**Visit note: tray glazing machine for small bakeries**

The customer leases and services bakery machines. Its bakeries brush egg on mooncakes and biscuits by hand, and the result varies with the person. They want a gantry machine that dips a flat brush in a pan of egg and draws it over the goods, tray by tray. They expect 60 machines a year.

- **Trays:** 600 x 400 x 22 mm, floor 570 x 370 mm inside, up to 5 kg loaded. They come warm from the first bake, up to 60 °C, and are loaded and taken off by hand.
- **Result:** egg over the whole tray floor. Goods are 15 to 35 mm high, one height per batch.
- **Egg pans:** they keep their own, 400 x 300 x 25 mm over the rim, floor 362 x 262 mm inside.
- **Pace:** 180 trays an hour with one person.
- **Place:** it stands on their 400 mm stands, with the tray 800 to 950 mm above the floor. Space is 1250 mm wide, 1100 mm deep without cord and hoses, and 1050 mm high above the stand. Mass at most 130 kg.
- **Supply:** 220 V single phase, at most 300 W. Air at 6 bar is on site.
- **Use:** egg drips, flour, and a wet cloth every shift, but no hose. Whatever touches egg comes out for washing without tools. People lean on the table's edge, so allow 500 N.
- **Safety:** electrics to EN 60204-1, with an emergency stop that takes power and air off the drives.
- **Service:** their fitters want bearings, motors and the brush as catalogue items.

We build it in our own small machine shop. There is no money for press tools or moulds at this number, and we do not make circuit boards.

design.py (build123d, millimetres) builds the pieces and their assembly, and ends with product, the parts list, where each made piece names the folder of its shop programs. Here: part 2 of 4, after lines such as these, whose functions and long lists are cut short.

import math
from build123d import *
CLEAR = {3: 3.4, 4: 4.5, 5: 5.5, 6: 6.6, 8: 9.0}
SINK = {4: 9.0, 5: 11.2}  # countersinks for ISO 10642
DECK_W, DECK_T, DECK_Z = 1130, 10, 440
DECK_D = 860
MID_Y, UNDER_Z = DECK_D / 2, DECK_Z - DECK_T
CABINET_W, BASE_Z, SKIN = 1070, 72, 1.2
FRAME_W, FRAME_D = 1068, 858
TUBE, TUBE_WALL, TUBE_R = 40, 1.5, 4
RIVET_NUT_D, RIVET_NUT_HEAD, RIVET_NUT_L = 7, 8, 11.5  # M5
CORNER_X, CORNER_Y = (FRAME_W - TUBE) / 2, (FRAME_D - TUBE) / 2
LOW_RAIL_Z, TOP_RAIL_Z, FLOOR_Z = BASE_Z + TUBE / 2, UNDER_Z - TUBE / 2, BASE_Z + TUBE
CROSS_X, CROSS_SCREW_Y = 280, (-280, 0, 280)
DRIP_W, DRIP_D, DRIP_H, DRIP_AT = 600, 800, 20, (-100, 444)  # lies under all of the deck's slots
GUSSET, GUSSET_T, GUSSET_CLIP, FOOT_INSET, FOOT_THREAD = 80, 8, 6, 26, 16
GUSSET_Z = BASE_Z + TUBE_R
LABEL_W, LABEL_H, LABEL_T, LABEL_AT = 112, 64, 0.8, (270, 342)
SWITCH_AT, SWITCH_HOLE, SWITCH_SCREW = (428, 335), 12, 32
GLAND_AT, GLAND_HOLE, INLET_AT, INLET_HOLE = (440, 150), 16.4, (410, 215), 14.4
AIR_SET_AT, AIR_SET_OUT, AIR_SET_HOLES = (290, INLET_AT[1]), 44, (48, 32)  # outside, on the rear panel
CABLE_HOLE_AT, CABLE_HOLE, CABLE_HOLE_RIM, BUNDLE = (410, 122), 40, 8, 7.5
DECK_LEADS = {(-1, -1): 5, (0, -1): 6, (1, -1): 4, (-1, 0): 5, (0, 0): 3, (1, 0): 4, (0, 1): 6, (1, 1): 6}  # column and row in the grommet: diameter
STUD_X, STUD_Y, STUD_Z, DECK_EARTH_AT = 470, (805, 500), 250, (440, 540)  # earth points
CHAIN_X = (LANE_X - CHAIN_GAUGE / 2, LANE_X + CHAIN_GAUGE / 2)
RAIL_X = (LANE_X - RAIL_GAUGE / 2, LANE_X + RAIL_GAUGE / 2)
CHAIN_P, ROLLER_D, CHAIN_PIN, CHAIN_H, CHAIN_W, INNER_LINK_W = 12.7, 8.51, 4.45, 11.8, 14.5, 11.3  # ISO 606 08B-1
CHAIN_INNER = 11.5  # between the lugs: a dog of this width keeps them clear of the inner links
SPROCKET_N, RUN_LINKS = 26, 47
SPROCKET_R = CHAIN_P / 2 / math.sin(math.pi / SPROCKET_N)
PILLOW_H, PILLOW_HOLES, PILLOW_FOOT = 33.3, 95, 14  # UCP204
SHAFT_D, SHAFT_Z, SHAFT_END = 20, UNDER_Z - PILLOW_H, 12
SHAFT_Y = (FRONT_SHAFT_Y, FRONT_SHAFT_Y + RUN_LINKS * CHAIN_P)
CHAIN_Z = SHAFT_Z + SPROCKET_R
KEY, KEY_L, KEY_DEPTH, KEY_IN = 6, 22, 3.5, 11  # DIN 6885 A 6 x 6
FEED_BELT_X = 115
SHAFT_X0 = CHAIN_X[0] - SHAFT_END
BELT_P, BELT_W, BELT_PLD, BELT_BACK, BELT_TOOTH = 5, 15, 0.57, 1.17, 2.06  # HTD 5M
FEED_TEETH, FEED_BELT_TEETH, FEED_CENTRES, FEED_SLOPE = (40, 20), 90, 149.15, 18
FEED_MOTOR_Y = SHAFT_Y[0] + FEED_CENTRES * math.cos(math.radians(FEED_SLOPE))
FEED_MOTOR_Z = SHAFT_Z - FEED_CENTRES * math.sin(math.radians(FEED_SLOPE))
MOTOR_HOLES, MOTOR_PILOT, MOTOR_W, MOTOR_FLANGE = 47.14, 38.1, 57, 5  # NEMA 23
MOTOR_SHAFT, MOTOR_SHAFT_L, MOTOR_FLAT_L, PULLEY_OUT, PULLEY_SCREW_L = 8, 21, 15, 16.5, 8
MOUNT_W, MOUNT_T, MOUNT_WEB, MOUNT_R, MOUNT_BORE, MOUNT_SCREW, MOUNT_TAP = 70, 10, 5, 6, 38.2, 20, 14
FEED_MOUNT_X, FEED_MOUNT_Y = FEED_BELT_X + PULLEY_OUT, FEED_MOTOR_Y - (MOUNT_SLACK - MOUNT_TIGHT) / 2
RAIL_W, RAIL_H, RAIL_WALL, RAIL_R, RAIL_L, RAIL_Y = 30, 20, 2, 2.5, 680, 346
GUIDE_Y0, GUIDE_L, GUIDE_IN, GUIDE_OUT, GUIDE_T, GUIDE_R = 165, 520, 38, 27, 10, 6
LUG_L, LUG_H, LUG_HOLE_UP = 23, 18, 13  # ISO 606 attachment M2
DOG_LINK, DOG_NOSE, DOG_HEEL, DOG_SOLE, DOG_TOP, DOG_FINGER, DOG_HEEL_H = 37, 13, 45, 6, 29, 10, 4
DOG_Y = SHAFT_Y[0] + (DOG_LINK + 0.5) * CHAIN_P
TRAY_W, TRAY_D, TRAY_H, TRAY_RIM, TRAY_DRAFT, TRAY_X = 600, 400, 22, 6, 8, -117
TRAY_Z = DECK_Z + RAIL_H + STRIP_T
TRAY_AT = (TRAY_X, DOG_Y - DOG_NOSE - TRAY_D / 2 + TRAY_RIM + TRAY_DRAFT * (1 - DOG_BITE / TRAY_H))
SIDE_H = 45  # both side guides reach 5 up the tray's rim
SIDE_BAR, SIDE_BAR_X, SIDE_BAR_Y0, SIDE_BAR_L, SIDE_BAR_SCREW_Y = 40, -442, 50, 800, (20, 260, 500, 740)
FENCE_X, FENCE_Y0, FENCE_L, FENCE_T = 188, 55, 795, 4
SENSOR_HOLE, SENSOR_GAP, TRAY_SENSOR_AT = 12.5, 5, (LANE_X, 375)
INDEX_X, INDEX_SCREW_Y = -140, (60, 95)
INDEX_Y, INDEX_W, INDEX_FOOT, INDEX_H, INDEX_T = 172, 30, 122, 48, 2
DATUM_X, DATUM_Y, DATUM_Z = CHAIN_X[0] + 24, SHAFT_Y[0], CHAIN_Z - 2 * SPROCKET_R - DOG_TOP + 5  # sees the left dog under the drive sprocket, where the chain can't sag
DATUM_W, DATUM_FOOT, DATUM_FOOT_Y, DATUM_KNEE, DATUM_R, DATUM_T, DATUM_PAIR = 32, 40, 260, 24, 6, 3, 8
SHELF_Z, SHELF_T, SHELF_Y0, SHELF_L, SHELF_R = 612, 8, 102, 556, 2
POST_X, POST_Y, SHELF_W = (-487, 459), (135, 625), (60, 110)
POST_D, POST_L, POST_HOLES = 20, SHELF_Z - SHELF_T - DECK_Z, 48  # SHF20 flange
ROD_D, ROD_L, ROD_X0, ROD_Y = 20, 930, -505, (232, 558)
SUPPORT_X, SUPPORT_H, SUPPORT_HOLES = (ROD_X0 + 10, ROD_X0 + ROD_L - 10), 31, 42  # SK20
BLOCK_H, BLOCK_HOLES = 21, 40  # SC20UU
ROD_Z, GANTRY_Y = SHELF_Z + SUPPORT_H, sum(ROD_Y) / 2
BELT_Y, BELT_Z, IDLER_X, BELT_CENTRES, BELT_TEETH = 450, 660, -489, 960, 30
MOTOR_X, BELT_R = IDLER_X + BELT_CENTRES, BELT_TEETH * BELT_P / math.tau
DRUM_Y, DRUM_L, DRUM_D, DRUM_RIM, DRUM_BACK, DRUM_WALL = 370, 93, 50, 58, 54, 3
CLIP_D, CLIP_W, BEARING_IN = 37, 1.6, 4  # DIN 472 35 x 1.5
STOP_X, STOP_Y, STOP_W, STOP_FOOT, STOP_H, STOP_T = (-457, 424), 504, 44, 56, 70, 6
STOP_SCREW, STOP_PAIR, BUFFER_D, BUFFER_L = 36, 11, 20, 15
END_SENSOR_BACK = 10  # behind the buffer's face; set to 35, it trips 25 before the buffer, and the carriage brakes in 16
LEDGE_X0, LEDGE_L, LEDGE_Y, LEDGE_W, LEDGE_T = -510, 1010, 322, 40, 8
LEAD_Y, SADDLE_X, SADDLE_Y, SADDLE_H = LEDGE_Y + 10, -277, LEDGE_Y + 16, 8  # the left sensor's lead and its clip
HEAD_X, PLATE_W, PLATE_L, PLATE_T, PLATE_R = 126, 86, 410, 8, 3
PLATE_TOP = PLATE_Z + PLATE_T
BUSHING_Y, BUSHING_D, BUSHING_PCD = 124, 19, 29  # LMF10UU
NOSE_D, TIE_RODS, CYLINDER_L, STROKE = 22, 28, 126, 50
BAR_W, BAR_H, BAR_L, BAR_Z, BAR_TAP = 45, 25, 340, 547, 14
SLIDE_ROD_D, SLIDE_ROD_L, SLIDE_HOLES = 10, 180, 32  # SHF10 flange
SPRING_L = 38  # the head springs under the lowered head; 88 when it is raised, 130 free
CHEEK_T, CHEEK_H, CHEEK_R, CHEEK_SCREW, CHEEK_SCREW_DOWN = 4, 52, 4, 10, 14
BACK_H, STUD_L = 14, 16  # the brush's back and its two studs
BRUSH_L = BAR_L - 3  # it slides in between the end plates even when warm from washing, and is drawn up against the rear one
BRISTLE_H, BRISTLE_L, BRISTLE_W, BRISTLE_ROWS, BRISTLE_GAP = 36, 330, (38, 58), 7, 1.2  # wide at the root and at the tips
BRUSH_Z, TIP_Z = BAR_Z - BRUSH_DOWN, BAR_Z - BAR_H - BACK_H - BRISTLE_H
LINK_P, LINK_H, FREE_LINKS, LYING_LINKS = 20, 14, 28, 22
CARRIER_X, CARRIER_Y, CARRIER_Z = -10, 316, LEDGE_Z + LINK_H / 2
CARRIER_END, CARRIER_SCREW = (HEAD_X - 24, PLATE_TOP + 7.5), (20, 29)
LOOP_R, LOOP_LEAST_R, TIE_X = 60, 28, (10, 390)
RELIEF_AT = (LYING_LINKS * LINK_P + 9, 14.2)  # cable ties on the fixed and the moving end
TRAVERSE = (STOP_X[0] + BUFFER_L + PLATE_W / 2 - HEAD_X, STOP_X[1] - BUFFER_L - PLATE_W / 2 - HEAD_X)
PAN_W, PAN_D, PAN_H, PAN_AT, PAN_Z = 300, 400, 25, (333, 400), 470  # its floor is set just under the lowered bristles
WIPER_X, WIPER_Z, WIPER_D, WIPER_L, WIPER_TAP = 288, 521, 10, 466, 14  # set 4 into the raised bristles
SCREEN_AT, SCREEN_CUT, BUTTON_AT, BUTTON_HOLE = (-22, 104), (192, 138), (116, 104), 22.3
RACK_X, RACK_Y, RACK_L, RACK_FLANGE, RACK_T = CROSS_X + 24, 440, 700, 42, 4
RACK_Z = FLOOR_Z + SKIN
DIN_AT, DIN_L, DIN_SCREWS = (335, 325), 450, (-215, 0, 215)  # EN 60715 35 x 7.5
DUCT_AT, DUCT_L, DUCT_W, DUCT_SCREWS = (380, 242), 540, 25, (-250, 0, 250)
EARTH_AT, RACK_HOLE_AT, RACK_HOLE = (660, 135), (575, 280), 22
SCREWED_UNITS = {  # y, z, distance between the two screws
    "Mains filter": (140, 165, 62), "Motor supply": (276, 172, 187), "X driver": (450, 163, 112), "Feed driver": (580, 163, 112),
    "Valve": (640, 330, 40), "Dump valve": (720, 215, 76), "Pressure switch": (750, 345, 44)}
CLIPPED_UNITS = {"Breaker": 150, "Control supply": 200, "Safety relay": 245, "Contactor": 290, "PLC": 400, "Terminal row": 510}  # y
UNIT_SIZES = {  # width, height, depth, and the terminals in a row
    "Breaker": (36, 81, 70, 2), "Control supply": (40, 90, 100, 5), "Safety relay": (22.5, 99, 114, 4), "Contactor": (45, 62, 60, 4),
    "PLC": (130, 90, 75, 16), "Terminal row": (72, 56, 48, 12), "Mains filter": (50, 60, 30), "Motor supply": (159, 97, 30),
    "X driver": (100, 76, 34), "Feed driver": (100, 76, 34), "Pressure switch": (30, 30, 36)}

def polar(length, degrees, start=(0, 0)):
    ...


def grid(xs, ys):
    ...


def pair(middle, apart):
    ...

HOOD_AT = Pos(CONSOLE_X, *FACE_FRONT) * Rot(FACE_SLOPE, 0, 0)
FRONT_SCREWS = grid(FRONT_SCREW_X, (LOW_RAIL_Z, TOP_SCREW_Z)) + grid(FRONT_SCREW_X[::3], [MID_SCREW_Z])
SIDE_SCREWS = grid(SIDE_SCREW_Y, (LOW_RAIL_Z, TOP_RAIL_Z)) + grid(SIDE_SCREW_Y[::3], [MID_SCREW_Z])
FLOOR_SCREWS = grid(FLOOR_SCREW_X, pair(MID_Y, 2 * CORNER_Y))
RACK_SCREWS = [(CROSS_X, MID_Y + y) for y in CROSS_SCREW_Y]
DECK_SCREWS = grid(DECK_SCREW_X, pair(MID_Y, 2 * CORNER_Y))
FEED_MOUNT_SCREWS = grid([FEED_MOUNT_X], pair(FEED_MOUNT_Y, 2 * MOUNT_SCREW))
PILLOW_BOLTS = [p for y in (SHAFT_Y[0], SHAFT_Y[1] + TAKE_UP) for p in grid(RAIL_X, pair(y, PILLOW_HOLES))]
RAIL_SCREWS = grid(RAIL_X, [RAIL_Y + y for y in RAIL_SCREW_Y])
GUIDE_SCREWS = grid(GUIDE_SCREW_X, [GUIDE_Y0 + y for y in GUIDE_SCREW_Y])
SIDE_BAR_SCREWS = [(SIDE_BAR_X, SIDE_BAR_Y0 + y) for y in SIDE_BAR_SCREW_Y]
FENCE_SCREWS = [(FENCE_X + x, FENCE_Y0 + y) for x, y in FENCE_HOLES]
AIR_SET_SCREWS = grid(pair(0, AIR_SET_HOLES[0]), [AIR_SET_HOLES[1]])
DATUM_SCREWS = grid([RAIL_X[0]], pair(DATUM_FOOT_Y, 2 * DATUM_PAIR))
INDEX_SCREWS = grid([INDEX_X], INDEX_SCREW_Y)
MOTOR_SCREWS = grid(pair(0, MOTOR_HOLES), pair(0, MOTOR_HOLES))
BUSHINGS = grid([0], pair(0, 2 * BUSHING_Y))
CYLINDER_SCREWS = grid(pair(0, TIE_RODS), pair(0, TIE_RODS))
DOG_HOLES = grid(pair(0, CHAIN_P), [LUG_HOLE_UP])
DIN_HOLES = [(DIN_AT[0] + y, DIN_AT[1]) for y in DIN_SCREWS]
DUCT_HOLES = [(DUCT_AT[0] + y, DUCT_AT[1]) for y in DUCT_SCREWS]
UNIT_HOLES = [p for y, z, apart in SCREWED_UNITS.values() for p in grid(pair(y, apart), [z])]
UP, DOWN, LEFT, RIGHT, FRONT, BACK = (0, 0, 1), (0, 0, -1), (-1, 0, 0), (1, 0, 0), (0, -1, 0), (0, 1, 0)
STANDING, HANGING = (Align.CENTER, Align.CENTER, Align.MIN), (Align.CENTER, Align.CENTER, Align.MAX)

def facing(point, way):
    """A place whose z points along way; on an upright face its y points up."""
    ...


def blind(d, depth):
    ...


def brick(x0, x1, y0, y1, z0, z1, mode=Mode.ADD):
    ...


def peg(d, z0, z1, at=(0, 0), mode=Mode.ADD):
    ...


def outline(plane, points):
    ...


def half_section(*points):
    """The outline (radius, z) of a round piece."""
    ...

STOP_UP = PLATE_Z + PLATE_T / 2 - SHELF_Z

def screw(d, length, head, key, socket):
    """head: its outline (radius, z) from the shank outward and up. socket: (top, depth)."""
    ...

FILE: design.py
def make_button_screw(d, length):
    head, key, h = {3: (5.7, 2), 4: (7.6, 2.5), 5: (9.5, 3), 6: (10.5, 4)}[d] + (0.55 * d,)
    return screw(d, length, [(d / 2, 0), (head / 2, 0), (head / 2, 0.15 * h), (0.45 * head, 0.4 * h), (0.22 * head + 0.3, h)], key, (h, 0.7 * h))


def make_sunk_screw(d, length):
    return screw(d, length, [(d / 2, (d - SINK[d]) / 2), (SINK[d] / 2, 0)], {4: 2.5, 5: 3}[d], (0, 0.44 * d))


def make_set_screw(d, length):
    return screw(d, length, [(d / 2, 0)], d / 2, (0, 0.5 * d))


def make_thumb_screw():
    with BuildPart() as part:  # DIN 464 M6 x 12
        revolve(half_section((0, -12), (2.4, -12), (3, -11.4), (3, 0), (6, 0), (6, 10), (12, 10), (12, 15), (0, 15)), Axis.Z)
        with Locations((0, 0, 15)), PolarLocations(12.4, 24):
            blind(1.8, 5)
    return part.part


def make_knurled_nut():
    with BuildPart() as nut:  # M5
        revolve(half_section((2.5, 0), (5, 0), (5, 6.5), (10, 6.5), (10, 11.5), (2.5, 11.5)), Axis.Z)
        with Locations((0, 0, 11.5)), PolarLocations(10.4, 20):
            blind(1.6, 5)
    return nut.part


def make_nut(d, flats, h):
    with BuildPart() as nut:
        with BuildSketch():
            RegularPolygon(flats / 2, 6, major_radius=False)
            Circle(d / 2, mode=Mode.SUBTRACT)
        extrude(amount=h)
    return nut.part


def make_lock_nut(d, flats, h, collar):
    with BuildPart() as nut:  # ISO 10511
        add(make_nut(d, flats, h))
        peg(0.85 * flats, h, collar)
        Hole(d / 2)
    return nut.part


def make_tension_bolt():
    with BuildPart() as bolt:  # ISO 4017 M8 x 25
        with BuildSketch():
            RegularPolygon(13 / 2, 6, major_radius=False, rotation=30)
        extrude(amount=5.3)
        revolve(half_section((0, -25), (3.25, -25), (4, -24.25), (4, 0), (0, 0)), Axis.Z)
    return bolt.part


STUD_FOOT = 0.8


def make_earth_stud():
    with BuildPart() as stud:  # ISO 13918 PT M4 x 8
        peg(5.5, 0, STUD_FOOT)
        peg(4, 0, 8)
    return stud.part


def make_rivet_nut():
    with BuildPart() as nut:  # drawn without the bulge that setting raises behind the wall
        revolve(half_section((2.6, 0), (RIVET_NUT_HEAD / 2, 0), (RIVET_NUT_D / 2, (RIVET_NUT_D - RIVET_NUT_HEAD) / 2), (RIVET_NUT_D / 2, -RIVET_NUT_L),
                             (2.5, -RIVET_NUT_L), (2.5, -4.5), (2.6, -4.5)), Axis.Z)
    return nut.part


def make_ring(bore, outside, h):
    with BuildPart() as ring:
        Cylinder(outside / 2, h, align=STANDING)
        Hole(bore / 2)
    return ring.part


def make_circlip():
    with BuildPart() as clip:  # DIN 472 35 x 1.5
        peg(CLIP_D, 0, 1.5)
        peg(31, 0, 1.5, (0, 0.6), Mode.SUBTRACT)
        brick(-4, 4, 0, 20, 0, 1.5, Mode.SUBTRACT)
    return clip.part


def make_key():
    with BuildPart() as key:
        with BuildSketch():
            SlotOverall(KEY_L, KEY)
        extrude(amount=KEY)
    return key.part


# ---------------------------------------------------------------- bought: machine elements

def make_foot():
    with BuildPart() as foot:
        revolve(half_section((0, 0), (45, 0), (45, 7), (42, 12), (26, 19), (14, 23), (8, 23), (8, 100), (0, 100)), Axis.Z)
        with BuildSketch(Plane.XY.offset(23)):
            RegularPolygon(12, 6, major_radius=False)
        extrude(amount=12)
    return foot.part


def make_pillow_block():
    with BuildPart() as housing:  # UCP204; the shaft lies along z and the foot toward +y
        brick(-63.5, 63.5, PILLOW_H - PILLOW_FOOT, PILLOW_H, -19, 19)
        brick(-28, 28, 0, PILLOW_H, -11, 11)
        peg(63, -11, 11)
        peg(29.2, -19, 19, mode=Mode.SUBTRACT)
        peg(36.2, -7.1, 7.1, mode=Mode.SUBTRACT)
        with BuildSketch(Plane.XZ.offset(-PILLOW_H)):
            with GridLocations(PILLOW_HOLES, 0, 2, 1):
                SlotOverall(19, 13)
        extrude(amount=PILLOW_FOOT, mode=Mode.SUBTRACT)
    return housing.part


INSERT_SCREW = 14.6


def make_bearing_insert():
    with BuildPart() as insert:  # UC204's inner ring; its outer ring is drawn with the housing
        peg(29, -12.7, 18.3)
        peg(36, -7, 7)
        Hole(SHAFT_D / 2 + 0.01)
        with Locations(facing((0, -15, INSERT_SCREW), FRONT)):
            blind(6, 8)
    return insert.part


def keyed_bore(hub, screw_z):
    """Bore, keyway toward +y and a set screw's thread over the key."""
    Hole(SHAFT_D / 2 + 0.01)
    brick(-KEY / 2 - 0.01, KEY / 2 + 0.01, 0, SHAFT_D / 2 + 2.8, -40, 40, Mode.SUBTRACT)
    with Locations(facing((0, hub / 2, screw_z), BACK)):
        blind(6, hub / 2)


def make_sprocket():
    with BuildPart() as sprocket:
        with BuildSketch():
            Circle(SPROCKET_R + 2.6)
            with PolarLocations(SPROCKET_R, SPROCKET_N, 90):
                Circle(ROLLER_D / 2 + 0.05, mode=Mode.SUBTRACT)
                Polygon((-1, -4), (4, -5.8), (4, 5.8), (-1, 4), align=None, mode=Mode.SUBTRACT)
        extrude(amount=3.6, both=True)
        peg(46, 0, 24)
        keyed_bore(46, KEY_IN)
    return sprocket.part


def loop_points(radii, centres, count):
    """Evenly spaced (point, angle of the outward normal) round two wheels on the x axis, from the far side of the first."""
    big, small = radii
    lean = math.asin((big - small) / centres)
    run, wraps = centres * math.cos(lean), (big * (math.pi / 2 + lean), small * (math.pi / 2 - lean))
    half, out = sum(wraps) + run, []
    for k in range(count):
        s = 2 * half * k / count
        side, s = (1, s) if s <= half else (-1, 2 * half - s)
        turn = math.degrees(math.pi - min(s, wraps[0]) / big - max(s - wraps[0] - run, 0) / small)
        along = min(max(s - wraps[0], 0), run)
        x, y = polar(big, turn) if along < run else polar(small, turn, (centres, 0))
        x, y = polar(along % run, -math.degrees(lean), (x, y))
        out.append(((x, side * y), side * turn))
    return out


def loop_face(radii, centres, grow):
    big, small = radii[0] + grow, radii[1] + grow
    turn = 90 - math.degrees(math.asin((big - small) / centres))
    with BuildSketch() as face:
        with BuildLine():
            ThreePointArc(polar(big, turn), (-big, 0), polar(big, -turn))
            ThreePointArc(polar(small, turn, (centres, 0)), (centres + small, 0), polar(small, -turn, (centres, 0)))
            for side in (turn, -turn):
                Line(polar(big, side), polar(small, side, (centres, 0)))
        make_face()
    return face.sketch


def make_chain():
    run, turns = RUN_LINKS * CHAIN_P, [180 * k / (SPROCKET_N // 2) for k in range(SPROCKET_N // 2)]
    pins = [(CHAIN_P * k, SPROCKET_R) for k in range(RUN_LINKS)] + [polar(SPROCKET_R, 90 - a, (run, 0)) for a in turns]
    pins += [(run - x, -y) for x, y in pins]
    links = [Pos((a[0] + b[0]) / 2, (a[1] + b[1]) / 2) * Rot(0, 0, math.degrees(math.atan2(b[1] - a[1], b[0] - a[0]))) for a, b in zip(pins[1::2], pins[2::2] + pins[:1])]
    with BuildPart() as chain:  # the inner plates are one band
        with BuildSketch(Plane.XY.offset(3.9)):
            add(loop_face((SPROCKET_R, SPROCKET_R), run, CHAIN_H / 2 - 0.1))
            add(loop_face((SPROCKET_R, SPROCKET_R), run, -4.9), mode=Mode.SUBTRACT)
        extrude(amount=INNER_LINK_W / 2 - 3.9)
        with BuildSketch(Plane.XY.offset(INNER_LINK_W / 2)):
            with Locations(*links[:DOG_LINK // 2], *links[DOG_LINK // 2 + 1:]):
                SlotCenterToCenter(CHAIN_P, CHAIN_H)
        extrude(amount=(CHAIN_W - INNER_LINK_W) / 2)
        mirror(about=Plane.XY)
        with Locations(*pins):
            Cylinder(ROLLER_D / 2, 7.8)
        with Locations(*pins[DOG_LINK:DOG_LINK + 2]):
            Hole(CHAIN_PIN / 2)
    return chain.part


def make_chain_link():
    with BuildPart() as link:  # the outer link whose two upright lugs hold a dog between them
        with BuildSketch(Plane.XY.offset(CHAIN_INNER / 2)):
            SlotCenterToCenter(CHAIN_P, CHAIN_H)
            Rectangle(LUG_L, LUG_H, align=(Align.CENTER, Align.MIN))
            with Locations(*DOG_HOLES):
                Circle(CLEAR[4] / 2, mode=Mode.SUBTRACT)
        extrude(amount=(CHAIN_W - CHAIN_INNER) / 2)
        mirror(about=Plane.XY)
        with GridLocations(CHAIN_P, 0, 2, 1):
            Cylinder(CHAIN_PIN / 2 - 0.02, 17)
    return link.part


def pitch_radius(teeth):
    return teeth * BELT_P / math.tau


def make_belt(teeth, centres, count):
    radii = [pitch_radius(n) for n in teeth]
    with BuildPart() as belt:
        with BuildSketch():
            add(loop_face(radii, centres, BELT_BACK))
            add(loop_face(radii, centres, -BELT_PLD), mode=Mode.SUBTRACT)
            with Locations(*[polar(-BELT_PLD - BELT_TOOTH + 1.4, turn, at) for at, turn in loop_points(radii, centres, count)]):
                Circle(1.4)
        extrude(amount=BELT_W / 2, both=True)
    return belt.part


def make_pulley(teeth, bore):
    tip = pitch_radius(teeth) - BELT_PLD
    with BuildPart() as pulley:
        with BuildSketch():
            Circle(tip)
            with PolarLocations(tip - 0.65, teeth):
                Circle(1.55, mode=Mode.SUBTRACT)
        extrude(amount=8.5, both=True)
        if bore == SHAFT_D:  # no flanges, so that the endless belt slides on
            peg(46, 8.5, 22)
            keyed_bore(46, 16)
        else:
            for z in (-10, 8.5):
                peg(2 * round(tip + 3), z, z + 1.5)
            Hole(bore / 2 + 0.01)
            with Locations(facing((0, tip, 0), BACK)):
                blind(5, tip)
    return pulley.part


MOTOR_L, SOCKET_L = (76, 112), 8


def make_motor(length):
    with BuildPart() as motor:  # NEMA 23
        with BuildSketch():
            RectangleRounded(MOTOR_W, MOTOR_W, 4)
        extrude(amount=-MOTOR_FLANGE)
        with BuildSketch() as stack:
            Rectangle(56, 56)
            chamfer(stack.vertices(), 9)
        extrude(amount=-length)
        peg(MOTOR_PILOT, 0, 1.6)
        brick(-10, 10, -7, 7, -length - SOCKET_L, -length)  # keyed socket
        peg(MOTOR_SHAFT + 0.1, -length + 4, 2, mode=Mode.SUBTRACT)
        peg(26.4, -length + 13.8, -13.8, mode=Mode.SUBTRACT)
        for at in MOTOR_SCREWS:
            peg(5.2, -MOTOR_FLANGE, 0, at, Mode.SUBTRACT)
            peg(13, -length, -MOTOR_FLANGE, at, Mode.SUBTRACT)
    return motor.part


def make_rotor(length):
    with BuildPart() as rotor:
        peg(MOTOR_SHAFT, -length + 5, MOTOR_SHAFT_L)
        peg(26, -length + 14, -14)
        brick(-4, 4, MOTOR_SHAFT / 2 - 0.5, 5, MOTOR_SHAFT_L - MOTOR_FLAT_L, MOTOR_SHAFT_L, Mode.SUBTRACT)
    return rotor.part


FLANGES = {20: (60, 37, 8, 20, 6, 5, 14, 14, 11), 10: (43, 20, 5, 10, 5, 3, 8, 5, 6)}  # length, hub, flange, height, screw; pinch screw, its x and z, lug


def make_flange_support(d, holes):
    length, hub, t, h, bolt, pinch, x, z, lug = FLANGES[d]
    with BuildPart() as support:  # SHF
        with BuildSketch():
            Circle(hub / 2)
            SlotOverall(length, 2.2 * bolt, rotation=90)
            Polygon((0.46 * hub, 0), (bolt, holes / 2), (-bolt, holes / 2), (-0.46 * hub, 0), (-bolt, -holes / 2), (bolt, -holes / 2), align=None)
        extrude(amount=t)
        peg(hub, 0, h)
        brick(0, x + pinch + 0.5, -lug, lug, 0, h)
        Hole(d / 2 + 0.01)
        brick(0, hub, -0.6, 0.6, 0, h, Mode.SUBTRACT)
        with GridLocations(0, holes, 1, 2):
            Hole(CLEAR[bolt] / 2)
        with Locations(facing((x, -lug, z), FRONT)):
            Cylinder(pinch, length, align=STANDING, mode=Mode.SUBTRACT)
            blind(CLEAR[pinch], lug)
            blind(pinch, length)
    return support.part


def make_rod_support():
    with BuildPart() as support:  # SK20; the rod lies along z
        brick(-30, 30, -SUPPORT_H, 10 - SUPPORT_H, -10, 10)
        brick(-15, 15, -SUPPORT_H, 20, -10, 10)
        Hole(ROD_D / 2 + 0.01)
        brick(-0.75, 0.75, 0, 20, -10, 10, Mode.SUBTRACT)
        with Locations(*[facing((x, 10 - SUPPORT_H, 0), BACK) for x in pair(0, SUPPORT_HOLES)]):
            blind(CLEAR[6], 10)
        with Locations(facing((-15, 15, 0), LEFT)):
            blind(CLEAR[5], 15)
            blind(5, 30)
    return support.part


def make_rod(d, length):
    with BuildPart() as rod:
        Cylinder(d / 2, length, align=STANDING)
        chamfer(rod.edges().filter_by(GeomType.CIRCLE), d / 20)
    return rod.part


def make_bushing_block():
    with BuildPart() as block:  # SC20UU; the rod lies along z
        extrude(outline(Plane.XY, [(-27, BLOCK_H), (27, BLOCK_H), (27, -13), (18, -13), (12, -20), (-12, -20), (-18, -13), (-27, -13)]), 25, both=True)
        Hole(ROD_D / 2 + 0.02)
        with Locations((0, 0, 25), facing((0, 0, -25), DOWN)):
            blind(32, 2)
        with Locations(*[facing((x, BLOCK_H, z), BACK) for x, z in grid(pair(0, BLOCK_HOLES), pair(0, BLOCK_HOLES))]):
            blind(6, 12)
    return block.part


def make_flange_bushing():
    with BuildPart() as bushing:  # LMF10UU
        peg(40, 0, 6)
        peg(BUSHING_D - 0.02, -23, 0)
        Hole(SLIDE_ROD_D / 2 + 0.02)
        with PolarLocations(BUSHING_PCD / 2, 4, 45):
            Hole(CLEAR[4] / 2)
    return bushing.part


PORT_Z = (12, CYLINDER_L - 12)


def make_cylinder():
    with BuildPart() as body:
        for z in (0, CYLINDER_L - 24):
            with BuildSketch(Plane.XY.offset(z)):
                RectangleRounded(40, 40, 4)
            extrude(amount=24)
        peg(32, 24, CYLINDER_L - 24)
        for at in CYLINDER_SCREWS:
            peg(6, 24, CYLINDER_L - 24, at)
        peg(NOSE_D - 0.05, -PLATE_T, 0)
        Hole(10.06 / 2)
        peg(25, 24, 48 + STROKE, mode=Mode.SUBTRACT)
        with Locations(*[facing((*at, 0), DOWN) for at in CYLINDER_SCREWS]):
            blind(5, 14)
        with Locations(*[facing((20, 0, z), RIGHT) for z in PORT_Z]):  # G1/8
            blind(9.7, 8)
            blind(4, 13)
        peg(3, PORT_Z[0], PORT_Z[1], (8.5, 0), Mode.SUBTRACT)
    return body.part


ROD_FOOT, STOP_NUT_L = BAR_Z - 17 - PLATE_TOP, 62


def make_piston_rod():
    with BuildPart() as rod:  # z = 0 is the cylinder's foot
        peg(10, ROD_FOOT, CYLINDER_L + 2)
        peg(24.9, 28, 48)
        peg(8, CYLINDER_L, CYLINDER_L + 84)
    return rod.part


def make_stop_nut():
    with BuildPart() as nut:  # screwed down the tail rod, it raises the brush's low position by up to 50
        revolve(half_section((5.2, 0), (11.5, 0), (11.5, STOP_NUT_L - 1), (10.5, STOP_NUT_L), (4, STOP_NUT_L), (4, STOP_NUT_L - 10), (5.2, STOP_NUT_L - 10)), Axis.Z)
    return nut.part


def make_head_spring():
    with BuildPart() as spring:  # drawn as the lowered head presses it together, its coils as one sleeve
        revolve(half_section((8.2, 0), *[(9.8 - 0.8 * (k % 2), k) for k in range(SPRING_L + 1)], (8.2, SPRING_L)), Axis.Z)
    return spring.part


def make_spring_collar():
    with BuildPart() as collar:  # split clamp collar, drawn without its screw
        add(make_ring(SLIDE_ROD_D + 0.02, 24, 9))
        brick(-0.5, 0.5, 0, 13, 0, 9, Mode.SUBTRACT)
    return collar.part


def make_speed_controller():
    with BuildPart() as valve:  # screws in along -z; the tube leaves toward -y
        peg(9.7, -6, 0)
        peg(14, 0, 16)
        peg(7, 16, 20)
        peg(3.5, 20, 28)
        peg(7, 28, 32)
        with Locations(facing((0, 0, 9), FRONT)):
            Cylinder(5.5, 20, align=STANDING)
        with Locations(facing((0, -20, 9), FRONT)):
            blind(6, 12)
        peg(4, -6, 11, mode=Mode.SUBTRACT)
    return valve.part


def make_reed_switch():
    with BuildPart() as switch:  # its clip sits over a tie rod at the origin
        brick(-2.5, 5, -8, 5, 0, 12)
        brick(-3, 3, 3.6, 9.6, -5, 17)
        Hole(3)
        brick(-5, 0, -3, 3, 0, 12, Mode.SUBTRACT)
        with Locations(facing((0, -8, 6), FRONT)):
            blind(3, 8)
    return switch.part


def bristle_root(mode):
    """The dovetail by which the bristles sit in the back."""
    w, root = BRISTLE_W[0] / 2, -BACK_H / 2
    extrude(outline(Plane.XY, [(-w, root), (w, root), (w + 1.5, root + 4), (-w - 1.5, root + 4)]), BRISTLE_L / 2, both=True, mode=mode)


def make_brush_back():
    with BuildPart() as back:  # the studs lie along z; its top bears on the brush bar
        Box(BAR_W, BACK_H, BRUSH_L)
        Cylinder(5 / 2, BRUSH_L + 2 * STUD_L)
        bristle_root(Mode.SUBTRACT)
    return back.part


def make_bristles():
    root, tips = -BACK_H / 2, -BACK_H / 2 - BRISTLE_H
    with BuildPart() as bristles:  # each row of soft bristles is drawn as one blade
        with BuildSketch():
            Polygon((-BRISTLE_W[0] / 2, root), (-BRISTLE_W[1] / 2, tips), (BRISTLE_W[1] / 2, tips), (BRISTLE_W[0] / 2, root), align=None)
            for k in range(1, BRISTLE_ROWS):
                top, low = (w * (k / BRISTLE_ROWS - 0.5) for w in BRISTLE_W)
                Polygon((top - BRISTLE_GAP / 2, root - 2), (low - BRISTLE_GAP, tips), (low + BRISTLE_GAP, tips), (top + BRISTLE_GAP / 2, root - 2), align=None, mode=Mode.SUBTRACT)
        extrude(amount=BRISTLE_L / 2, both=True)
        bristle_root(Mode.ADD)
    return bristles.part


def carrier_link_features(pins=True, eyes=True, eye=5.3):
    """One link along x with y up: inner cheeks and pins at x = 0, outer cheeks and eyes one pitch on."""
    brick(7.3, 12.7, -7, 7, -12.2, 12.2)
    if pins:
        brick(0, 8, -5, 5, -10, 10)
        peg(LINK_H, -10, 10)
        peg(5, -12.2, 12.2)
    if eyes:
        for z in (-12.2, 10.2):
            brick(12, LINK_P, -7, 7, z, z + 2)
            peg(LINK_H, z, z + 2, (LINK_P, 0))
        peg(eye, -13, 13, (LINK_P, 0), Mode.SUBTRACT)
    brick(-8, 7.3, -8, 8, -8, 8, Mode.SUBTRACT)
    brick(7, 13, -5, 5, -8, 8, Mode.SUBTRACT)


def tie_tooth(x0, x1):
    """The tongue of an end link that the tubes and the lead are tied to."""
    brick(x0, x1, -6, -3.2, -7.3, 7.3)


def make_carrier_link():
    with BuildPart() as link:
        carrier_link_features()
    return link.part


def make_carrier_run():
    with BuildPart() as link:
        carrier_link_features(eye=4)
    with BuildPart() as run:  # the 22 links that stay tied to the ledge are drawn as one piece
        with Locations(*[(-LINK_P * k, 0, 0) for k in range(2, LYING_LINKS + 1)]):
            add(link.part)
        with Locations((-LINK_P, 0, 0)):
            add(make_carrier_link())
        tie_tooth(-RELIEF_AT[0] - 3, 8 - LYING_LINKS * LINK_P)
    return run.part


def make_carrier_bracket():
    with BuildPart() as bracket:
        carrier_link_features(eyes=False)
        brick(7.3, 34, -7.5, -5, -12.2, 12.2)
        brick(RELIEF_AT[1] - 1.3, RELIEF_AT[1] + 1.3, -7.5, -5, -9, 9, Mode.SUBTRACT)
        tie_tooth(RELIEF_AT[1] - 2, RELIEF_AT[1] + 2)
        with Locations(*[facing((x, -5, 0), BACK) for x in CARRIER_SCREW]):
            blind(CLEAR[3], 3)
    return bracket.part


def make_cable_tie():
    near, far, low = LEDGE_Y - LEDGE_W / 2 - CARRIER_Y, LEDGE_Y + LEDGE_W / 2 - CARRIER_Y, -LINK_H / 2 - LEDGE_T
    with BuildPart() as tie:
        with BuildSketch():
            Polygon((near, low), (far, low), (far, -7), (12.2, 7), (-12.2, 7), (near, -7), align=None)
            offset(amount=1, kind=Kind.INTERSECTION)
            Polygon((near, low), (far, low), (far, -7), (12.2, 7), (-12.2, 7), (near, -7), align=None, mode=Mode.SUBTRACT)
        extrude(amount=2.4, both=True)
        brick(6, 12, 7.5, 12, -3.5, 3.5)
    return tie.part


def make_relief_tie():
    with BuildPart() as tie:  # round both tubes, the lead and an end link's tongue
        with BuildSketch():
            with Locations((0, -1.5)):
                RectangleRounded(17.6, 11, 1.5)
                RectangleRounded(15.6, 9, 0.5, mode=Mode.SUBTRACT)
        extrude(amount=1.25, both=True)
        brick(-2.5, 2.5, 3.5, 8, -1.25, 1.25)
    return tie.part


def make_lead_clip():
    y = LEAD_Y - SADDLE_Y
    with BuildPart() as clip:  # the screw stands at the origin
        brick(-7, 7, y - 3, 3.5, 0, SADDLE_H)
        fillet(clip.edges().filter_by(Axis.Y).group_by(Axis.Z)[-1], 2)
        brick(-7, 7, y - 2, y + 2, 0, 4.2, Mode.SUBTRACT)
        Hole(CLEAR[3] / 2)
    return clip.part


def make_buffer():
    with BuildPart() as buffer:
        peg(BUFFER_D, 0, BUFFER_L)
        fillet(buffer.edges().sort_by(Axis.Z)[-1], 2)
        peg(6, -15, 0)
    return buffer.part


def make_rail_plug():
    with BuildPart() as plug:  # drawn without the ribs that grip the tube
        with BuildSketch():
            RectangleRounded(RAIL_W, RAIL_H, RAIL_R)
        extrude(amount=4)
        chamfer(plug.edges().group_by(Axis.Z)[-1], 1)
        with BuildSketch():
            RectangleRounded(RAIL_W - 2 * RAIL_WALL, RAIL_H - 2 * RAIL_WALL, 0.5)
            RectangleRounded(RAIL_W - 2 * RAIL_WALL - 3, RAIL_H - 2 * RAIL_WALL - 3, 0.5, mode=Mode.SUBTRACT)
        extrude(amount=-11)
    return plug.part


def dish(w, d, h, corner, rim, draft, t, lip):
    """A drawn tray with a flat rim that is turned down by lip."""
    with BuildPart() as part:
        with BuildSketch(Plane.XY.offset(h)):
            RectangleRounded(w, d, corner)
        extrude(amount=-lip)
        if lip > t:
            with BuildSketch(Plane.XY.offset(h - t)):
                RectangleRounded(w - 2 * t, d - 2 * t, corner - t)
            extrude(amount=-lip, mode=Mode.SUBTRACT)
        for wall, mode in ((0, Mode.ADD), (t, Mode.SUBTRACT)):
            for z, inset in ((wall, rim + draft + wall), (h, rim + wall)):
                with BuildSketch(Plane.XY.offset(z)):
                    RectangleRounded(w - 2 * inset, d - 2 * inset, corner - rim - wall)
            loft(ruled=True, mode=mode)
    return part.part


def make_tray():
    return dish(TRAY_W, TRAY_D, TRAY_H, 26, TRAY_RIM, TRAY_DRAFT, 1, 6)


def make_pan():
    return dish(PAN_W, PAN_D, PAN_H, 40, 12, 6, 0.8, 0.8)


def make_drip_tray():
    return dish(DRIP_W, DRIP_D, DRIP_H, 26, 4, 4, 0.8, 4)


# ---------------------------------------------------------------- bought: electrical and air units

def make_sensor():
    with BuildPart() as sensor:  # M12 x 1, the face at z = 0
        peg(12, -42, 0)
        peg(10, -50, -42)
    return sensor.part


def make_index_collar():
    with BuildPart() as collar:  # DIN 705 A20
        peg(32, -7, 7)
        Hole(SHAFT_D / 2 + 0.01)
        with Locations(facing((0, -16, 0), FRONT)):
            blind(6, 9)
    return collar.part


def make_grommet(hole, t, rim=2):
    r = hole / 2
    with BuildPart() as grommet:
        revolve(half_section((r - 3, rim), (r + 2, rim), (r + 3, 0), (r, 0), (r, -t), (r + 1.5, -t), (r, -t - 2), (r - 3, -t - 2)), Axis.Z)
    return grommet.part


def make_deck_grommet():
    with BuildPart() as grommet:  # a membrane that closes on each lead
        add(make_grommet(CABLE_HOLE, DECK_T, CABLE_HOLE_RIM))
        peg(CABLE_HOLE - 4, CABLE_HOLE_RIM - 4, CABLE_HOLE_RIM)
        for (column, row), d in DECK_LEADS.items():
            with Locations((BUNDLE * column, BUNDLE * row)):
                Hole(d / 2)
    return grommet.part


def make_gland():
    with BuildPart() as gland:
        peg(16, -8, 0)
        with BuildSketch():
            RegularPolygon(9.5, 6, major_radius=False)
        extrude(amount=3.5)
        revolve(half_section((0, 3.5), (7.6, 3.5), (7.6, 5.5), (10.6, 5.5), (10.6, 19), (7.6, 25), (0, 25)), Axis.Z)
        Hole(4.2)
    return gland.part


def make_console_gland():
    with BuildPart() as gland:  # M20 x 1.5, with a seal for two leads
        peg(20, -8, 0)
        with BuildSketch():
            RegularPolygon(12, 6, major_radius=False, rotation=30)
        extrude(amount=4)
        revolve(half_section((0, 4), (10, 4), (10, 6), (12, 6), (12, 19), (9, 25), (0, 25)), Axis.Z)
        with GridLocations(0, 6, 1, 2):
            Hole(5 / 2)
    return gland.part


def make_mains_plug():
    with BuildPart() as plug:  # CEE 7/7; the cord comes in at z = 0
        revolve(half_section((0, 0), (6, 0), (8, 20), (18, 36), (18, 56), (0, 56)), Axis.Z)
        for x in pair(0, 19):
            peg(4.8, 56, 75, (x, 0))
    return plug.part


def make_air_inlet():
    with BuildPart() as inlet:
        peg(14, -20, 0)
        with BuildSketch():
            RegularPolygon(8.5, 6, major_radius=False)
        extrude(amount=9)
        peg(12, 9, 13)
        Hole(4)
    return inlet.part


def make_switch_body():
    with BuildPart() as body:  # behind the panel, which lies on z = 0
        brick(-15, 15, -39, 39, -13, 0)
        brick(-24, 24, -24, 24, -58, -3)
        brick(-3, 3, -3, 3, 0, 18)
        with GridLocations(0, 2 * SWITCH_SCREW, 1, 2):
            blind(4, 13)
    return body.part


def make_switch_plate():
    with BuildPart() as plate:
        with BuildSketch():
            RectangleRounded(64, 80, 3)
        extrude(amount=4)
        Hole(SWITCH_HOLE / 2)
        with GridLocations(0, 2 * SWITCH_SCREW, 1, 2):
            Hole(CLEAR[4] / 2)
    return plate.part


def make_switch_knob():
    with BuildPart() as knob:
        peg(36, 0, 6)
        extrude(outline(Plane.XY, [(-7, -24), (7, -24), (5, 20), (0, 24), (-5, 20)]), 22, dir=UP)
        brick(-3, 3, -3, 3, 0, 13, Mode.SUBTRACT)
    return knob.part


SCREEN_CLIPS = [Pos(side * SCREEN_CUT[0] / 2, y, 0) * Rot(0, 0, -90 * side) for side in (-1, 1) for y in (-40, 40)]


def make_screen():
    with BuildPart() as screen:
        with BuildSketch():
            RectangleRounded(204, 150, 4)
        extrude(amount=6)
        chamfer(screen.edges().group_by(Axis.Z)[-1], 1.5)
        with BuildSketch():
            RectangleRounded(SCREEN_CUT[0] - 1, SCREEN_CUT[1] - 1, 2)
        extrude(amount=-27)
        brick(-79, 79, -46, 48, 3, 6, Mode.SUBTRACT)
        brick(90, 96, -28, -12, -25, -13, Mode.SUBTRACT)  # serial and supply socket
        with Locations(*SCREEN_CLIPS):
            brick(-5, 5, -4, 4, -12, -9, Mode.SUBTRACT)
    return screen.part


def make_screen_glass():
    with BuildPart() as glass:
        brick(-79, 79, -46, 48, 3, 5)
    return glass.part


def make_screen_clip():
    with BuildPart() as clip:  # hooks into the screen's case; its screw bears on the hood
        brick(-5, 5, -4, 10, -12, -9)
        brick(-5, 5, 0, 10, -12, -6)
        peg(4, -12, -6, (0, 5), Mode.SUBTRACT)
    return clip.part


def make_button_collar():
    with BuildPart() as collar:
        revolve(half_section((6, -14), (11, -14), (11, 0), (15, 0), (15, 10), (13, 14), (6, 14)), Axis.Z)
    return collar.part


def make_mushroom():
    with BuildPart() as cap:
        revolve(half_section((0, -12), (6, -12), (6, 19), (19, 21), (20, 23), (20, 28), (17, 31), (9, 33), (0, 33.5)), Axis.Z)
    return cap.part


def make_contact_block():
    with BuildPart() as block:
        peg(29, -16, 0)
        brick(-10, 10, -15, 15, -38, -16)
        blind(22, 15)
    return block.part


def make_din_rail():
    with BuildPart() as rail:
        hat = [(13.5, 0), (13.5, 6.5), (17.5, 6.5), (17.5, 7.5), (12.5, 7.5), (12.5, 1)]
        extrude(outline(Plane.YZ, hat + [(-y, z) for y, z in hat[::-1]]), DIN_L / 2, both=True)
        with Locations(*grid(DIN_SCREWS, [0])):
            Hole(CLEAR[4] / 2)
    return rail.part


def make_clipped_unit(w, h, depth, ways):
    """A case on the mounting rail, with a row of terminals on its upper and lower step."""
    with BuildPart() as unit:
        brick(-w / 2, w / 2, -h / 2, h / 2, 7.5, 0.7 * depth)
        brick(-w / 2, w / 2, -h / 2 + 14, h / 2 - 14, 7.5, depth)
        for side in (-1, 1):
            hook = [(17.6, 7.5), (17.6, 6.45), (17, 6.45), (18, 4), (20, 4), (20, 7.5)]
            extrude(outline(Plane.YZ, [(side * y, z) for y, z in hook]), w / 2, both=True)
        with Locations((0, 0, 0.7 * depth)), GridLocations(w / ways, h - 14, ways, 2):
            blind(4, 3)
    return unit.part


def make_screwed_unit(name):
    """A case with two ears and a plug terminal along its upper edge; the supply has its terminals on one end."""
    (w, h, depth), apart = UNIT_SIZES[name], SCREWED_UNITS[name][2]
    with BuildPart() as unit:
        brick(-w / 2, w / 2, -h / 2, h / 2, 0, depth)
        brick(-apart / 2 - 5, apart / 2 + 5, -8, 8, 0, 2)
        if name == "Motor supply":
            brick(w / 2, w / 2 + 8, -0.4 * h, 0.4 * h, depth / 3, depth - 4)
        else:
            brick(-0.4 * w, 0.4 * w, h / 2, h / 2 + 8, depth / 3, depth - 4)
        with GridLocations(apart, 0, 2, 1):
            Hole(CLEAR[4] / 2)
        if w > 90:
            with Locations((0, 0, depth)), GridLocations(0, 8, 1, int(h / 8) - 2):
                Box(w - 20, 3, 2, align=HANGING, mode=Mode.SUBTRACT)
    return unit.part


def make_valve():
    with BuildPart() as valve:
        brick(-28, 28, -14, 14, 0, 18)
        for x in (-70, 28):
            brick(x, x + 42, -11, 11, 1, 23)  # coil
        with GridLocations(SCREWED_UNITS["Valve"][2], 0, 2, 1):
            Hole(CLEAR[4] / 2)
        with Locations(*[facing((x, 14, 9), BACK) for x in (-8, 8)], *[facing((x, -14, 9), FRONT) for x in (-14, 0, 14)]):
            Cylinder(5.5, 14, align=STANDING)
    return valve.part


def make_dump_valve():
    with BuildPart() as valve:
        brick(-44, 44, -10, 10, 0, 2)
        brick(-20, 20, -20, 20, 0, 50)
        brick(-11, 11, 20, 52, 12, 44)  # coil
        with Locations(facing((0, 0, 28), BACK)):
            Cylinder(8, 55, align=HANGING)  # silencer
        with Locations(facing((0, 0, 28), RIGHT)):
            Cylinder(6.5, 64)
        with GridLocations(SCREWED_UNITS["Dump valve"][2], 0, 2, 1):
            Hole(CLEAR[4] / 2)
    return valve.part


def make_regulator():
    with BuildPart() as unit:  # the works' air comes in at +x, through the shut-off valve
        brick(-32, 32, -20, 40, 0, 2)
        brick(-15, 15, -15, 15, 0, AIR_SET_OUT)
        brick(-20, 60, -20, 20, AIR_SET_OUT - 20, AIR_SET_OUT + 20)
        peg(40, AIR_SET_OUT + 20, AIR_SET_OUT + 38)  # gauge
        peg(30, AIR_SET_OUT + 20, AIR_SET_OUT + 28, (40, 0))  # shut-off knob
        brick(36, 44, -15, 15, AIR_SET_OUT + 28, AIR_SET_OUT + 42)
        with Locations(facing((0, 0, AIR_SET_OUT), BACK)):
            Cylinder(15, 62, align=STANDING)  # pressure knob
            Cylinder(17, 78, align=HANGING)  # bowl
            Cylinder(5, 92, align=HANGING)  # drain cock
        with Locations(facing((20, 0, AIR_SET_OUT), RIGHT)):
            Cylinder(6.5, 104)
        with Locations(*AIR_SET_SCREWS):
            Hole(CLEAR[4] / 2)
    return unit.part


def make_duct():
    with BuildPart() as duct:  # drawn without its lid
        brick(-DUCT_L / 2, DUCT_L / 2, *pair(0, DUCT_W), 0, 40)
        brick(-DUCT_L / 2, DUCT_L / 2, *pair(0, DUCT_W - 3), 1.5, 40, Mode.SUBTRACT)
        with Locations((0, 0, 40)), GridLocations(20, 0, DUCT_L // 20 - 1, 1):
            Box(10, DUCT_W, 32, align=HANGING, mode=Mode.SUBTRACT)
        with Locations(*grid(DUCT_SCREWS, [0])):
            Hole(CLEAR[4] / 2)
    return duct.part


def make_earth_lug():
    with BuildPart() as lug:
        peg(9, 0, 1)
        brick(-2.5, 2.5, 0, 16, 0, 1)
        brick(-2.5, 2.5, 8, 16, 0, 5)
        Hole(CLEAR[4] / 2)
    return lug.part

# ---------------------------------------------------------------- the cable carrier's shape

def carrier_headings(travel):
    """The free links' directions (degrees from -x, rising): along the ledge, round the loop, down to the carriage."""
    step = LINK_P / min(LOOP_R, LOOP_R + (LOOP_R - LOOP_LEAST_R) * travel / -TRAVERSE[0])

    def headings(lying, fall):
        return [min(max((k + 0.5 - lying) * step, 0), math.pi + fall) for k in range(FREE_LINKS)]

    def miss(lying, fall):
        turns = headings(lying, fall)
        return (CARRIER_X - LINK_P * sum(map(math.cos, turns)) - CARRIER_END[0] - travel, CARRIER_Z + LINK_P * sum(map(math.sin, turns)) - CARRIER_END[1])

    lying, fall, e = 6 - travel / 32, 0.3, 1e-4
    for _ in range(50):
        (f, g), (f1, g1), (f2, g2) = miss(lying, fall), miss(lying + e, fall), miss(lying, fall + e)
        twice = 2 * ((f1 - f) * (g2 - g) - (f2 - f) * (g1 - g)) / e
        lying, fall = lying - ((g2 - g) * f - (f2 - f) * g) / twice, fall - ((f1 - f) * g - (g1 - g) * f) / twice
    return [math.degrees(turn) for turn in headings(lying, fall)]


def carrier_bends(travel):
    turns = carrier_headings(travel)
    return [b - a for a, b in zip([0] + turns, turns)]


def carrier_pins():
    pins = [(CARRIER_X, CARRIER_Z)]
    for turn in carrier_headings(0):
        pins.append(polar(LINK_P, 180 - turn, pins[-1]))
    return pins


# ---------------------------------------------------------------- where each copy stands

def on(points, z, way=UP):
    return [facing((x, y, z), way) for x, y in points]


def within(place, points, z=0, way=UP):
    return [place * at for at in on(points, z, way)]


def pinch_screws(places, d):
    x, z, lug = FLANGES[d][-3:]
    return [at * facing((x, -lug, z), FRONT) for at in places]


FLIP, HALF_TURN = Rot(180, 0, 0), Rot(0, 0, 180)
FRONT_AT, REAR_AT = facing((0, MID_Y - FRAME_D / 2, 0), FRONT), facing((0, MID_Y + FRAME_D / 2, 0), BACK)
SIDES_AT = [facing((way[0] * FRAME_W / 2, MID_Y, 0), way) for way in (LEFT, RIGHT)]
CORNERS = [(1, -1), (1, 1), (-1, 1), (-1, -1)]
GUSSETS = [Pos(x * (CORNER_X - TUBE / 2), MID_Y + y * (CORNER_Y - TUBE / 2), 0) * Rot(0, 0, 90 * k + 90) for k, (x, y) in enumerate(CORNERS)]
RACK_AT = facing((RACK_X, 0, 0), RIGHT)
INWARD = (RIGHT, LEFT)
SPROCKETS = [facing((x, y, SHAFT_Z), way) for y in SHAFT_Y for x, way in zip(CHAIN_X, INWARD)]
PILLOWS = [facing((x, y, SHAFT_Z), way) for y in SHAFT_Y for x, way in zip(RAIL_X, INWARD)]
SHAFT_PULLEY = facing((FEED_BELT_X, SHAFT_Y[0], SHAFT_Z), LEFT)
MOTORS = [facing((MOTOR_X, BELT_Y - PULLEY_OUT, BELT_Z), BACK), facing((FEED_BELT_X + PULLEY_OUT, FEED_MOTOR_Y, FEED_MOTOR_Z), LEFT)]
POST_FLANGES = [Pos(x, y, z) * turn * flip for z, flip in ((DECK_Z, Pos()), (DECK_Z + POST_L, FLIP)) for x, turn in zip(POST_X, (HALF_TURN, Pos())) for y in POST_Y]
SUPPORTS = [facing((x, y, ROD_Z), way) for x in SUPPORT_X for y, way in zip(ROD_Y, INWARD)]
STOPS = [Pos(x, STOP_Y, SHELF_Z) * turn for x, turn in zip(STOP_X, (HALF_TURN, Pos()))]
STOP_SENSORS = [at * facing((0, -STOP_PAIR, STOP_UP), LEFT) for at in STOPS]
FLAG_R = SHAFT_D / 2 + 8 + 6  # to the top of the flag's head; it passes its sensor once a turn
SENSOR_SEATS = [  # the face that each sensor stands out of, the wall's thickness, how far it stands out
    *[(at, STOP_T, BUFFER_L - END_SENSOR_BACK) for at in STOP_SENSORS],
    (facing((INDEX_X, INDEX_Y - INDEX_T, SHAFT_Z), FRONT), INDEX_T, INDEX_Y - INDEX_T - SHAFT_Y[0] - FLAG_R - SENSOR_GAP),
    (Pos(*TRAY_SENSOR_AT, DECK_Z), DECK_T, TRAY_Z - DECK_Z - SENSOR_GAP),
    (facing((DATUM_X, DATUM_Y, DATUM_Z), LEFT), DATUM_T, DATUM_X - CHAIN_X[0] - CHAIN_INNER / 2 - SENSOR_GAP)]
SENSORS = [at * Pos(0, 0, out) for at, _, out in SENSOR_SEATS]
DOGS = [facing((x, DOG_Y, CHAIN_Z), RIGHT) for x in CHAIN_X]
DOG_BOLTS = [facing((x, DOG_Y + y, CHAIN_Z + z), way) for x, way in zip(CHAIN_X, INWARD) for y, z in DOG_HOLES]
AIR_SET = REAR_AT * Pos(-AIR_SET_AT[0], AIR_SET_AT[1], SKIN)
DRUM_AT = facing((IDLER_X, DRUM_Y, BELT_Z), BACK)
PLATE_AT, BAR_AT = Pos(HEAD_X, GANTRY_Y, PLATE_TOP), Pos(HEAD_X, GANTRY_Y, BAR_Z)
REED_AT = PLATE_AT * Pos(-TIE_RODS / 2, TIE_RODS / 2, 80) * Rot(0, 0, 135)
PLUG_AT = (GLAND_AT[0], DECK_D + 150, 18)
SLIDE_FLANGES = [BAR_AT * Pos(0, y, 0) * Rot(0, 0, math.copysign(90, y)) for _, y in BUSHINGS]
CHEEKS = [facing((HEAD_X, y, BAR_Z), FRONT) for y in (GANTRY_Y - BAR_L / 2, GANTRY_Y + BAR_L / 2 + CHEEK_T)]  # both slots open to the left
BAR_ENDS = [facing((HEAD_X, GANTRY_Y + way[1] * BAR_L / 2, BAR_Z), way) for way in (FRONT, BACK)]
SLIDERS = [facing((WIPER_X, PAN_AT[1] + way[1] * WIPER_L / 2, PAN_Z), way) for way in (FRONT, BACK)]
BRUSH_AT = facing((HEAD_X, GANTRY_Y + (BAR_L - BRUSH_L) / 2, BRUSH_Z), BACK)
CARRIER_PINS = carrier_pins()
END_BRACKET = facing((CARRIER_END[0], CARRIER_Y, CARRIER_END[1]), FRONT)
STUDS = [  # on a rear upright, then inside the front, rear, left and right panel
    facing((CORNER_X - TUBE / 2, MID_Y + CORNER_Y, STUD_Z + 40), LEFT), facing((STUD_X, MID_Y - FRAME_D / 2, STUD_Z), BACK),
    facing((STUD_X, MID_Y + FRAME_D / 2, STUD_Z), FRONT), *[facing((-way[0] * FRAME_W / 2, y, STUD_Z), way) for way, y in zip(INWARD, STUD_Y)]]
LUGS = [at * Pos(0, 0, 1) for at in STUDS] + on([DECK_EARTH_AT], UNDER_Z, DOWN) + within(RACK_AT, [EARTH_AT])
SWITCH = FRONT_AT * Pos(*SWITCH_AT, 0)
SCREEN, BUTTON = HOOD_AT * Pos(*SCREEN_AT, 0), HOOD_AT * Pos(*BUTTON_AT, 0)

PLACES = {
    "Top rail": [Pos(0, MID_Y - CORNER_Y, TOP_RAIL_Z), Pos(0, MID_Y + CORNER_Y, TOP_RAIL_Z) * HALF_TURN],
    "Bottom rail": [Pos(0, MID_Y - CORNER_Y, LOW_RAIL_Z), Pos(0, MID_Y + CORNER_Y, LOW_RAIL_Z) * HALF_TURN],
    "Side rail": [Pos(x * CORNER_X, MID_Y, z) * Rot(0, 0, 90 * x) for z in (LOW_RAIL_Z, TOP_RAIL_Z) for x in (-1, 1)],
    "Upright": [Pos(x * CORNER_X, MID_Y + y * CORNER_Y, FLOOR_Z) * Rot(0, 0, 90 * k) for k, (x, y) in enumerate(CORNERS)],
    "Cross rail": [Pos(CROSS_X, MID_Y, LOW_RAIL_Z), Pos(CROSS_X, MID_Y, TOP_RAIL_Z) * Rot(0, 90, 0)],
    "Foot plate": [at * Pos(0, 0, GUSSET_Z) for at in GUSSETS],
    "Foot": [at * Pos(FOOT_INSET, FOOT_INSET, 0) for at in GUSSETS],
    "Foot nut": [at * Pos(FOOT_INSET, FOOT_INSET, GUSSET_Z - 8) for at in GUSSETS],
    "Floor panel": [Pos(0, 0, FLOOR_Z)],
    "Floor screw": on(FLOOR_SCREWS, RACK_Z),
    "Drip tray": on([DRIP_AT], RACK_Z),
    "Front panel": [FRONT_AT],
    "Rear panel": [REAR_AT],
    "Side panel": SIDES_AT,
    "Panel screw": [p for at, holes in ((FRONT_AT, FRONT_SCREWS), (REAR_AT, FRONT_SCREWS), *[(s, SIDE_SCREWS) for s in SIDES_AT]) for p in within(at, holes, SKIN)],
    "Rating plate": within(FRONT_AT, [LABEL_AT], SKIN),
    "Main switch": [SWITCH],
    "Switch plate": [SWITCH * Pos(0, 0, SKIN)],
    "Switch knob": [SWITCH * Pos(0, 0, 5.7)],
    "Switch screw": within(SWITCH, grid([0], pair(0, 2 * SWITCH_SCREW)), SKIN + 4),
    "Mains gland": within(REAR_AT, [(-GLAND_AT[0], GLAND_AT[1])], SKIN),
    "Gland nut": within(REAR_AT, [(-GLAND_AT[0], GLAND_AT[1])], 0, DOWN),
    "Mains plug": [facing(PLUG_AT, BACK)],
    "Air inlet": within(REAR_AT, [(-INLET_AT[0], INLET_AT[1])], SKIN),
    "Inlet nut": within(REAR_AT, [(-INLET_AT[0], INLET_AT[1])], 0, DOWN),
    "Regulator": [AIR_SET],
    "Regulator screw": within(AIR_SET, AIR_SET_SCREWS, 2),
    "Regulator nut": within(AIR_SET, AIR_SET_SCREWS, -SKIN, DOWN),
    "Deck": [Pos(0, 0, DECK_Z)],
    "Deck screw": on(DECK_SCREWS, DECK_Z),
    "Deck grommet": on([CABLE_HOLE_AT], DECK_Z),

    "Electrical plate": [RACK_AT],
    "Plate screw": on(RACK_SCREWS, RACK_Z + RACK_T) + within(RACK_AT, [(y, TOP_RAIL_Z) for _, y in RACK_SCREWS]),
    "Plate grommet": within(RACK_AT, [RACK_HOLE_AT]),
    "Mounting rail": within(RACK_AT, [DIN_AT]),
    "Duct": within(RACK_AT, [DUCT_AT]),
    **{name: within(RACK_AT, [(y, DIN_AT[1])]) for name, y in CLIPPED_UNITS.items()},
    **{name: within(RACK_AT, [(y, z)]) for name, (y, z, _) in SCREWED_UNITS.items()},
    "Earth stud": STUDS,
    "Earth shim": STUDS,  # it lies round the stud's foot and carries the lug
    "Earth lug": LUGS,
    "Earth washer": [at * Pos(0, 0, 1) for at in LUGS],
    "Earth nut": [at * Pos(0, 0, 1.5) for at in LUGS[:5]],
    "Earth screw": [LUGS[5] * Pos(0, 0, 1.5)],
    "Unit screw": within(RACK_AT, DIN_HOLES, 1) + within(RACK_AT, [EARTH_AT], 1.5) + within(RACK_AT, DUCT_HOLES, 1.5) + within(RACK_AT, UNIT_HOLES[:8] + UNIT_HOLES[10:], 2),
    "Valve screw": within(RACK_AT, UNIT_HOLES[8:10], 18),

    "Drive shaft": [Pos(SHAFT_X0, SHAFT_Y[0], SHAFT_Z)],
    "Idle shaft": [Pos(SHAFT_X0, SHAFT_Y[1], SHAFT_Z)],
    "Key": [at * facing((0, SHAFT_D / 2 - KEY_DEPTH, KEY_IN), BACK) * Rot(0, 0, 90) for at in (*SPROCKETS, SHAFT_PULLEY)],
    "Sprocket": SPROCKETS,
    "Shaft pulley": [SHAFT_PULLEY],
    "Hub screw": [at * facing((0, SHAFT_D / 2 - KEY_DEPTH + KEY + 10, z), BACK) for at, z in (*[(s, KEY_IN) for s in SPROCKETS], (SHAFT_PULLEY, 16))],
    "Pillow block": PILLOWS,
    "Bearing insert": PILLOWS,
    "Insert screw": [at * facing((0, -SHAFT_D / 2 - 6, INSERT_SCREW), FRONT) for at in PILLOWS],
    "Pillow washer": on(PILLOW_BOLTS, UNDER_Z - PILLOW_FOOT, DOWN),
    "Pillow bolt": on(PILLOW_BOLTS, UNDER_Z - PILLOW_FOOT - 3, DOWN),
    "Index collar": [facing((INDEX_X, SHAFT_Y[0], SHAFT_Z), RIGHT)],
    "Index flag": on([(INDEX_X, SHAFT_Y[0])], SHAFT_Z - SHAFT_D / 2 - 8, DOWN),
    "Index bracket": [Pos(INDEX_X, INDEX_Y, UNDER_Z) * FLIP],
    "Index screw": on(INDEX_SCREWS, UNDER_Z - INDEX_T, DOWN),
    "Datum bracket": [Pos(DATUM_X, DATUM_FOOT_Y, UNDER_Z) * FLIP],
    "Datum screw": on(DATUM_SCREWS, UNDER_Z - DATUM_T, DOWN),
    "End sensor": SENSORS[:2],
    "Sensor": SENSORS[2:],
    "Sensor nut": [at * side for at, t, _ in SENSOR_SEATS for side in (Pos(), Pos(0, 0, -t) * FLIP)],
    "Feed motor plate": [facing((FEED_MOUNT_X, FEED_MOUNT_Y, FEED_MOTOR_Z), LEFT) * HALF_TURN],
    "Feed plate screw": on(FEED_MOUNT_SCREWS, DECK_Z),
    "Feed motor": MOTORS[1:],
    "Feed rotor": MOTORS[1:],
    "Feed pulley": [MOTORS[1] * Pos(0, 0, PULLEY_OUT)],
    "Motor screw": [p for at in MOTORS for p in within(at, MOTOR_SCREWS, MOUNT_WEB)],
    "Motor nut": [p for at in MOTORS for p in within(at, MOTOR_SCREWS, -MOTOR_FLANGE, DOWN)],
    "Pulley screw": [at * facing((0, MOTOR_SHAFT / 2 - 0.5 + PULLEY_SCREW_L, PULLEY_OUT), BACK) for at in MOTORS],
    "Feed belt": [facing((FEED_BELT_X, SHAFT_Y[0], SHAFT_Z), RIGHT) * Rot(0, 0, -FEED_SLOPE)],
    "Chain": [facing((x, SHAFT_Y[0], SHAFT_Z), RIGHT) for x in CHAIN_X],
    "Left chain guide": [Pos(CHAIN_X[0], GUIDE_Y0, DECK_Z)],
    "Right chain guide": [Pos(CHAIN_X[1], GUIDE_Y0, DECK_Z)],
    "Guide screw": on(GUIDE_SCREWS, DECK_Z + GUIDE_T),
    "Tray rail": on(grid(RAIL_X, [RAIL_Y]), DECK_Z + RAIL_H / 2),
    "Rail plug": [facing((x, RAIL_Y + way[1] * RAIL_L / 2, DECK_Z + RAIL_H / 2), way) for x in RAIL_X for way in (FRONT, BACK)],
    "Rail sleeve": on(RAIL_SCREWS, DECK_Z + RAIL_WALL),
    "Wear strip": on(grid(RAIL_X, [RAIL_Y]), TRAY_Z),
    "Strip screw": on(RAIL_SCREWS, TRAY_Z),
    "Pusher dog": DOGS,
    "Chain link": DOGS,
    "Dog screw": [at * Pos(0, 0, CHAIN_W / 2) for at in DOG_BOLTS],
    "Dog nut": [at * FLIP * Pos(0, 0, CHAIN_W / 2) for at in DOG_BOLTS],
    "Tray": on([TRAY_AT], TRAY_Z),
    "Side bar": on([(SIDE_BAR_X, SIDE_BAR_Y0)], DECK_Z + SIDE_H),
    "Side bar screw": on(SIDE_BAR_SCREWS, DECK_Z + SIDE_H),
    "Side fence": on([(FENCE_X, FENCE_Y0)], DECK_Z),
    "Fence screw": on(FENCE_SCREWS, DECK_Z + FENCE_T),

    "Post": on(grid(POST_X, POST_Y), DECK_Z),
    "Post flange": POST_FLANGES,
    "Flange screw": [p for at in POST_FLANGES for p in within(at, grid([0], pair(0, POST_HOLES)), FLANGES[POST_D][2])],
    "Post pinch screw": pinch_screws(POST_FLANGES, POST_D),
    "Left shelf": [Pos(0, 0, SHELF_Z)],
    "Right shelf": [Pos(0, 0, SHELF_Z)],
    "Rod support": SUPPORTS,
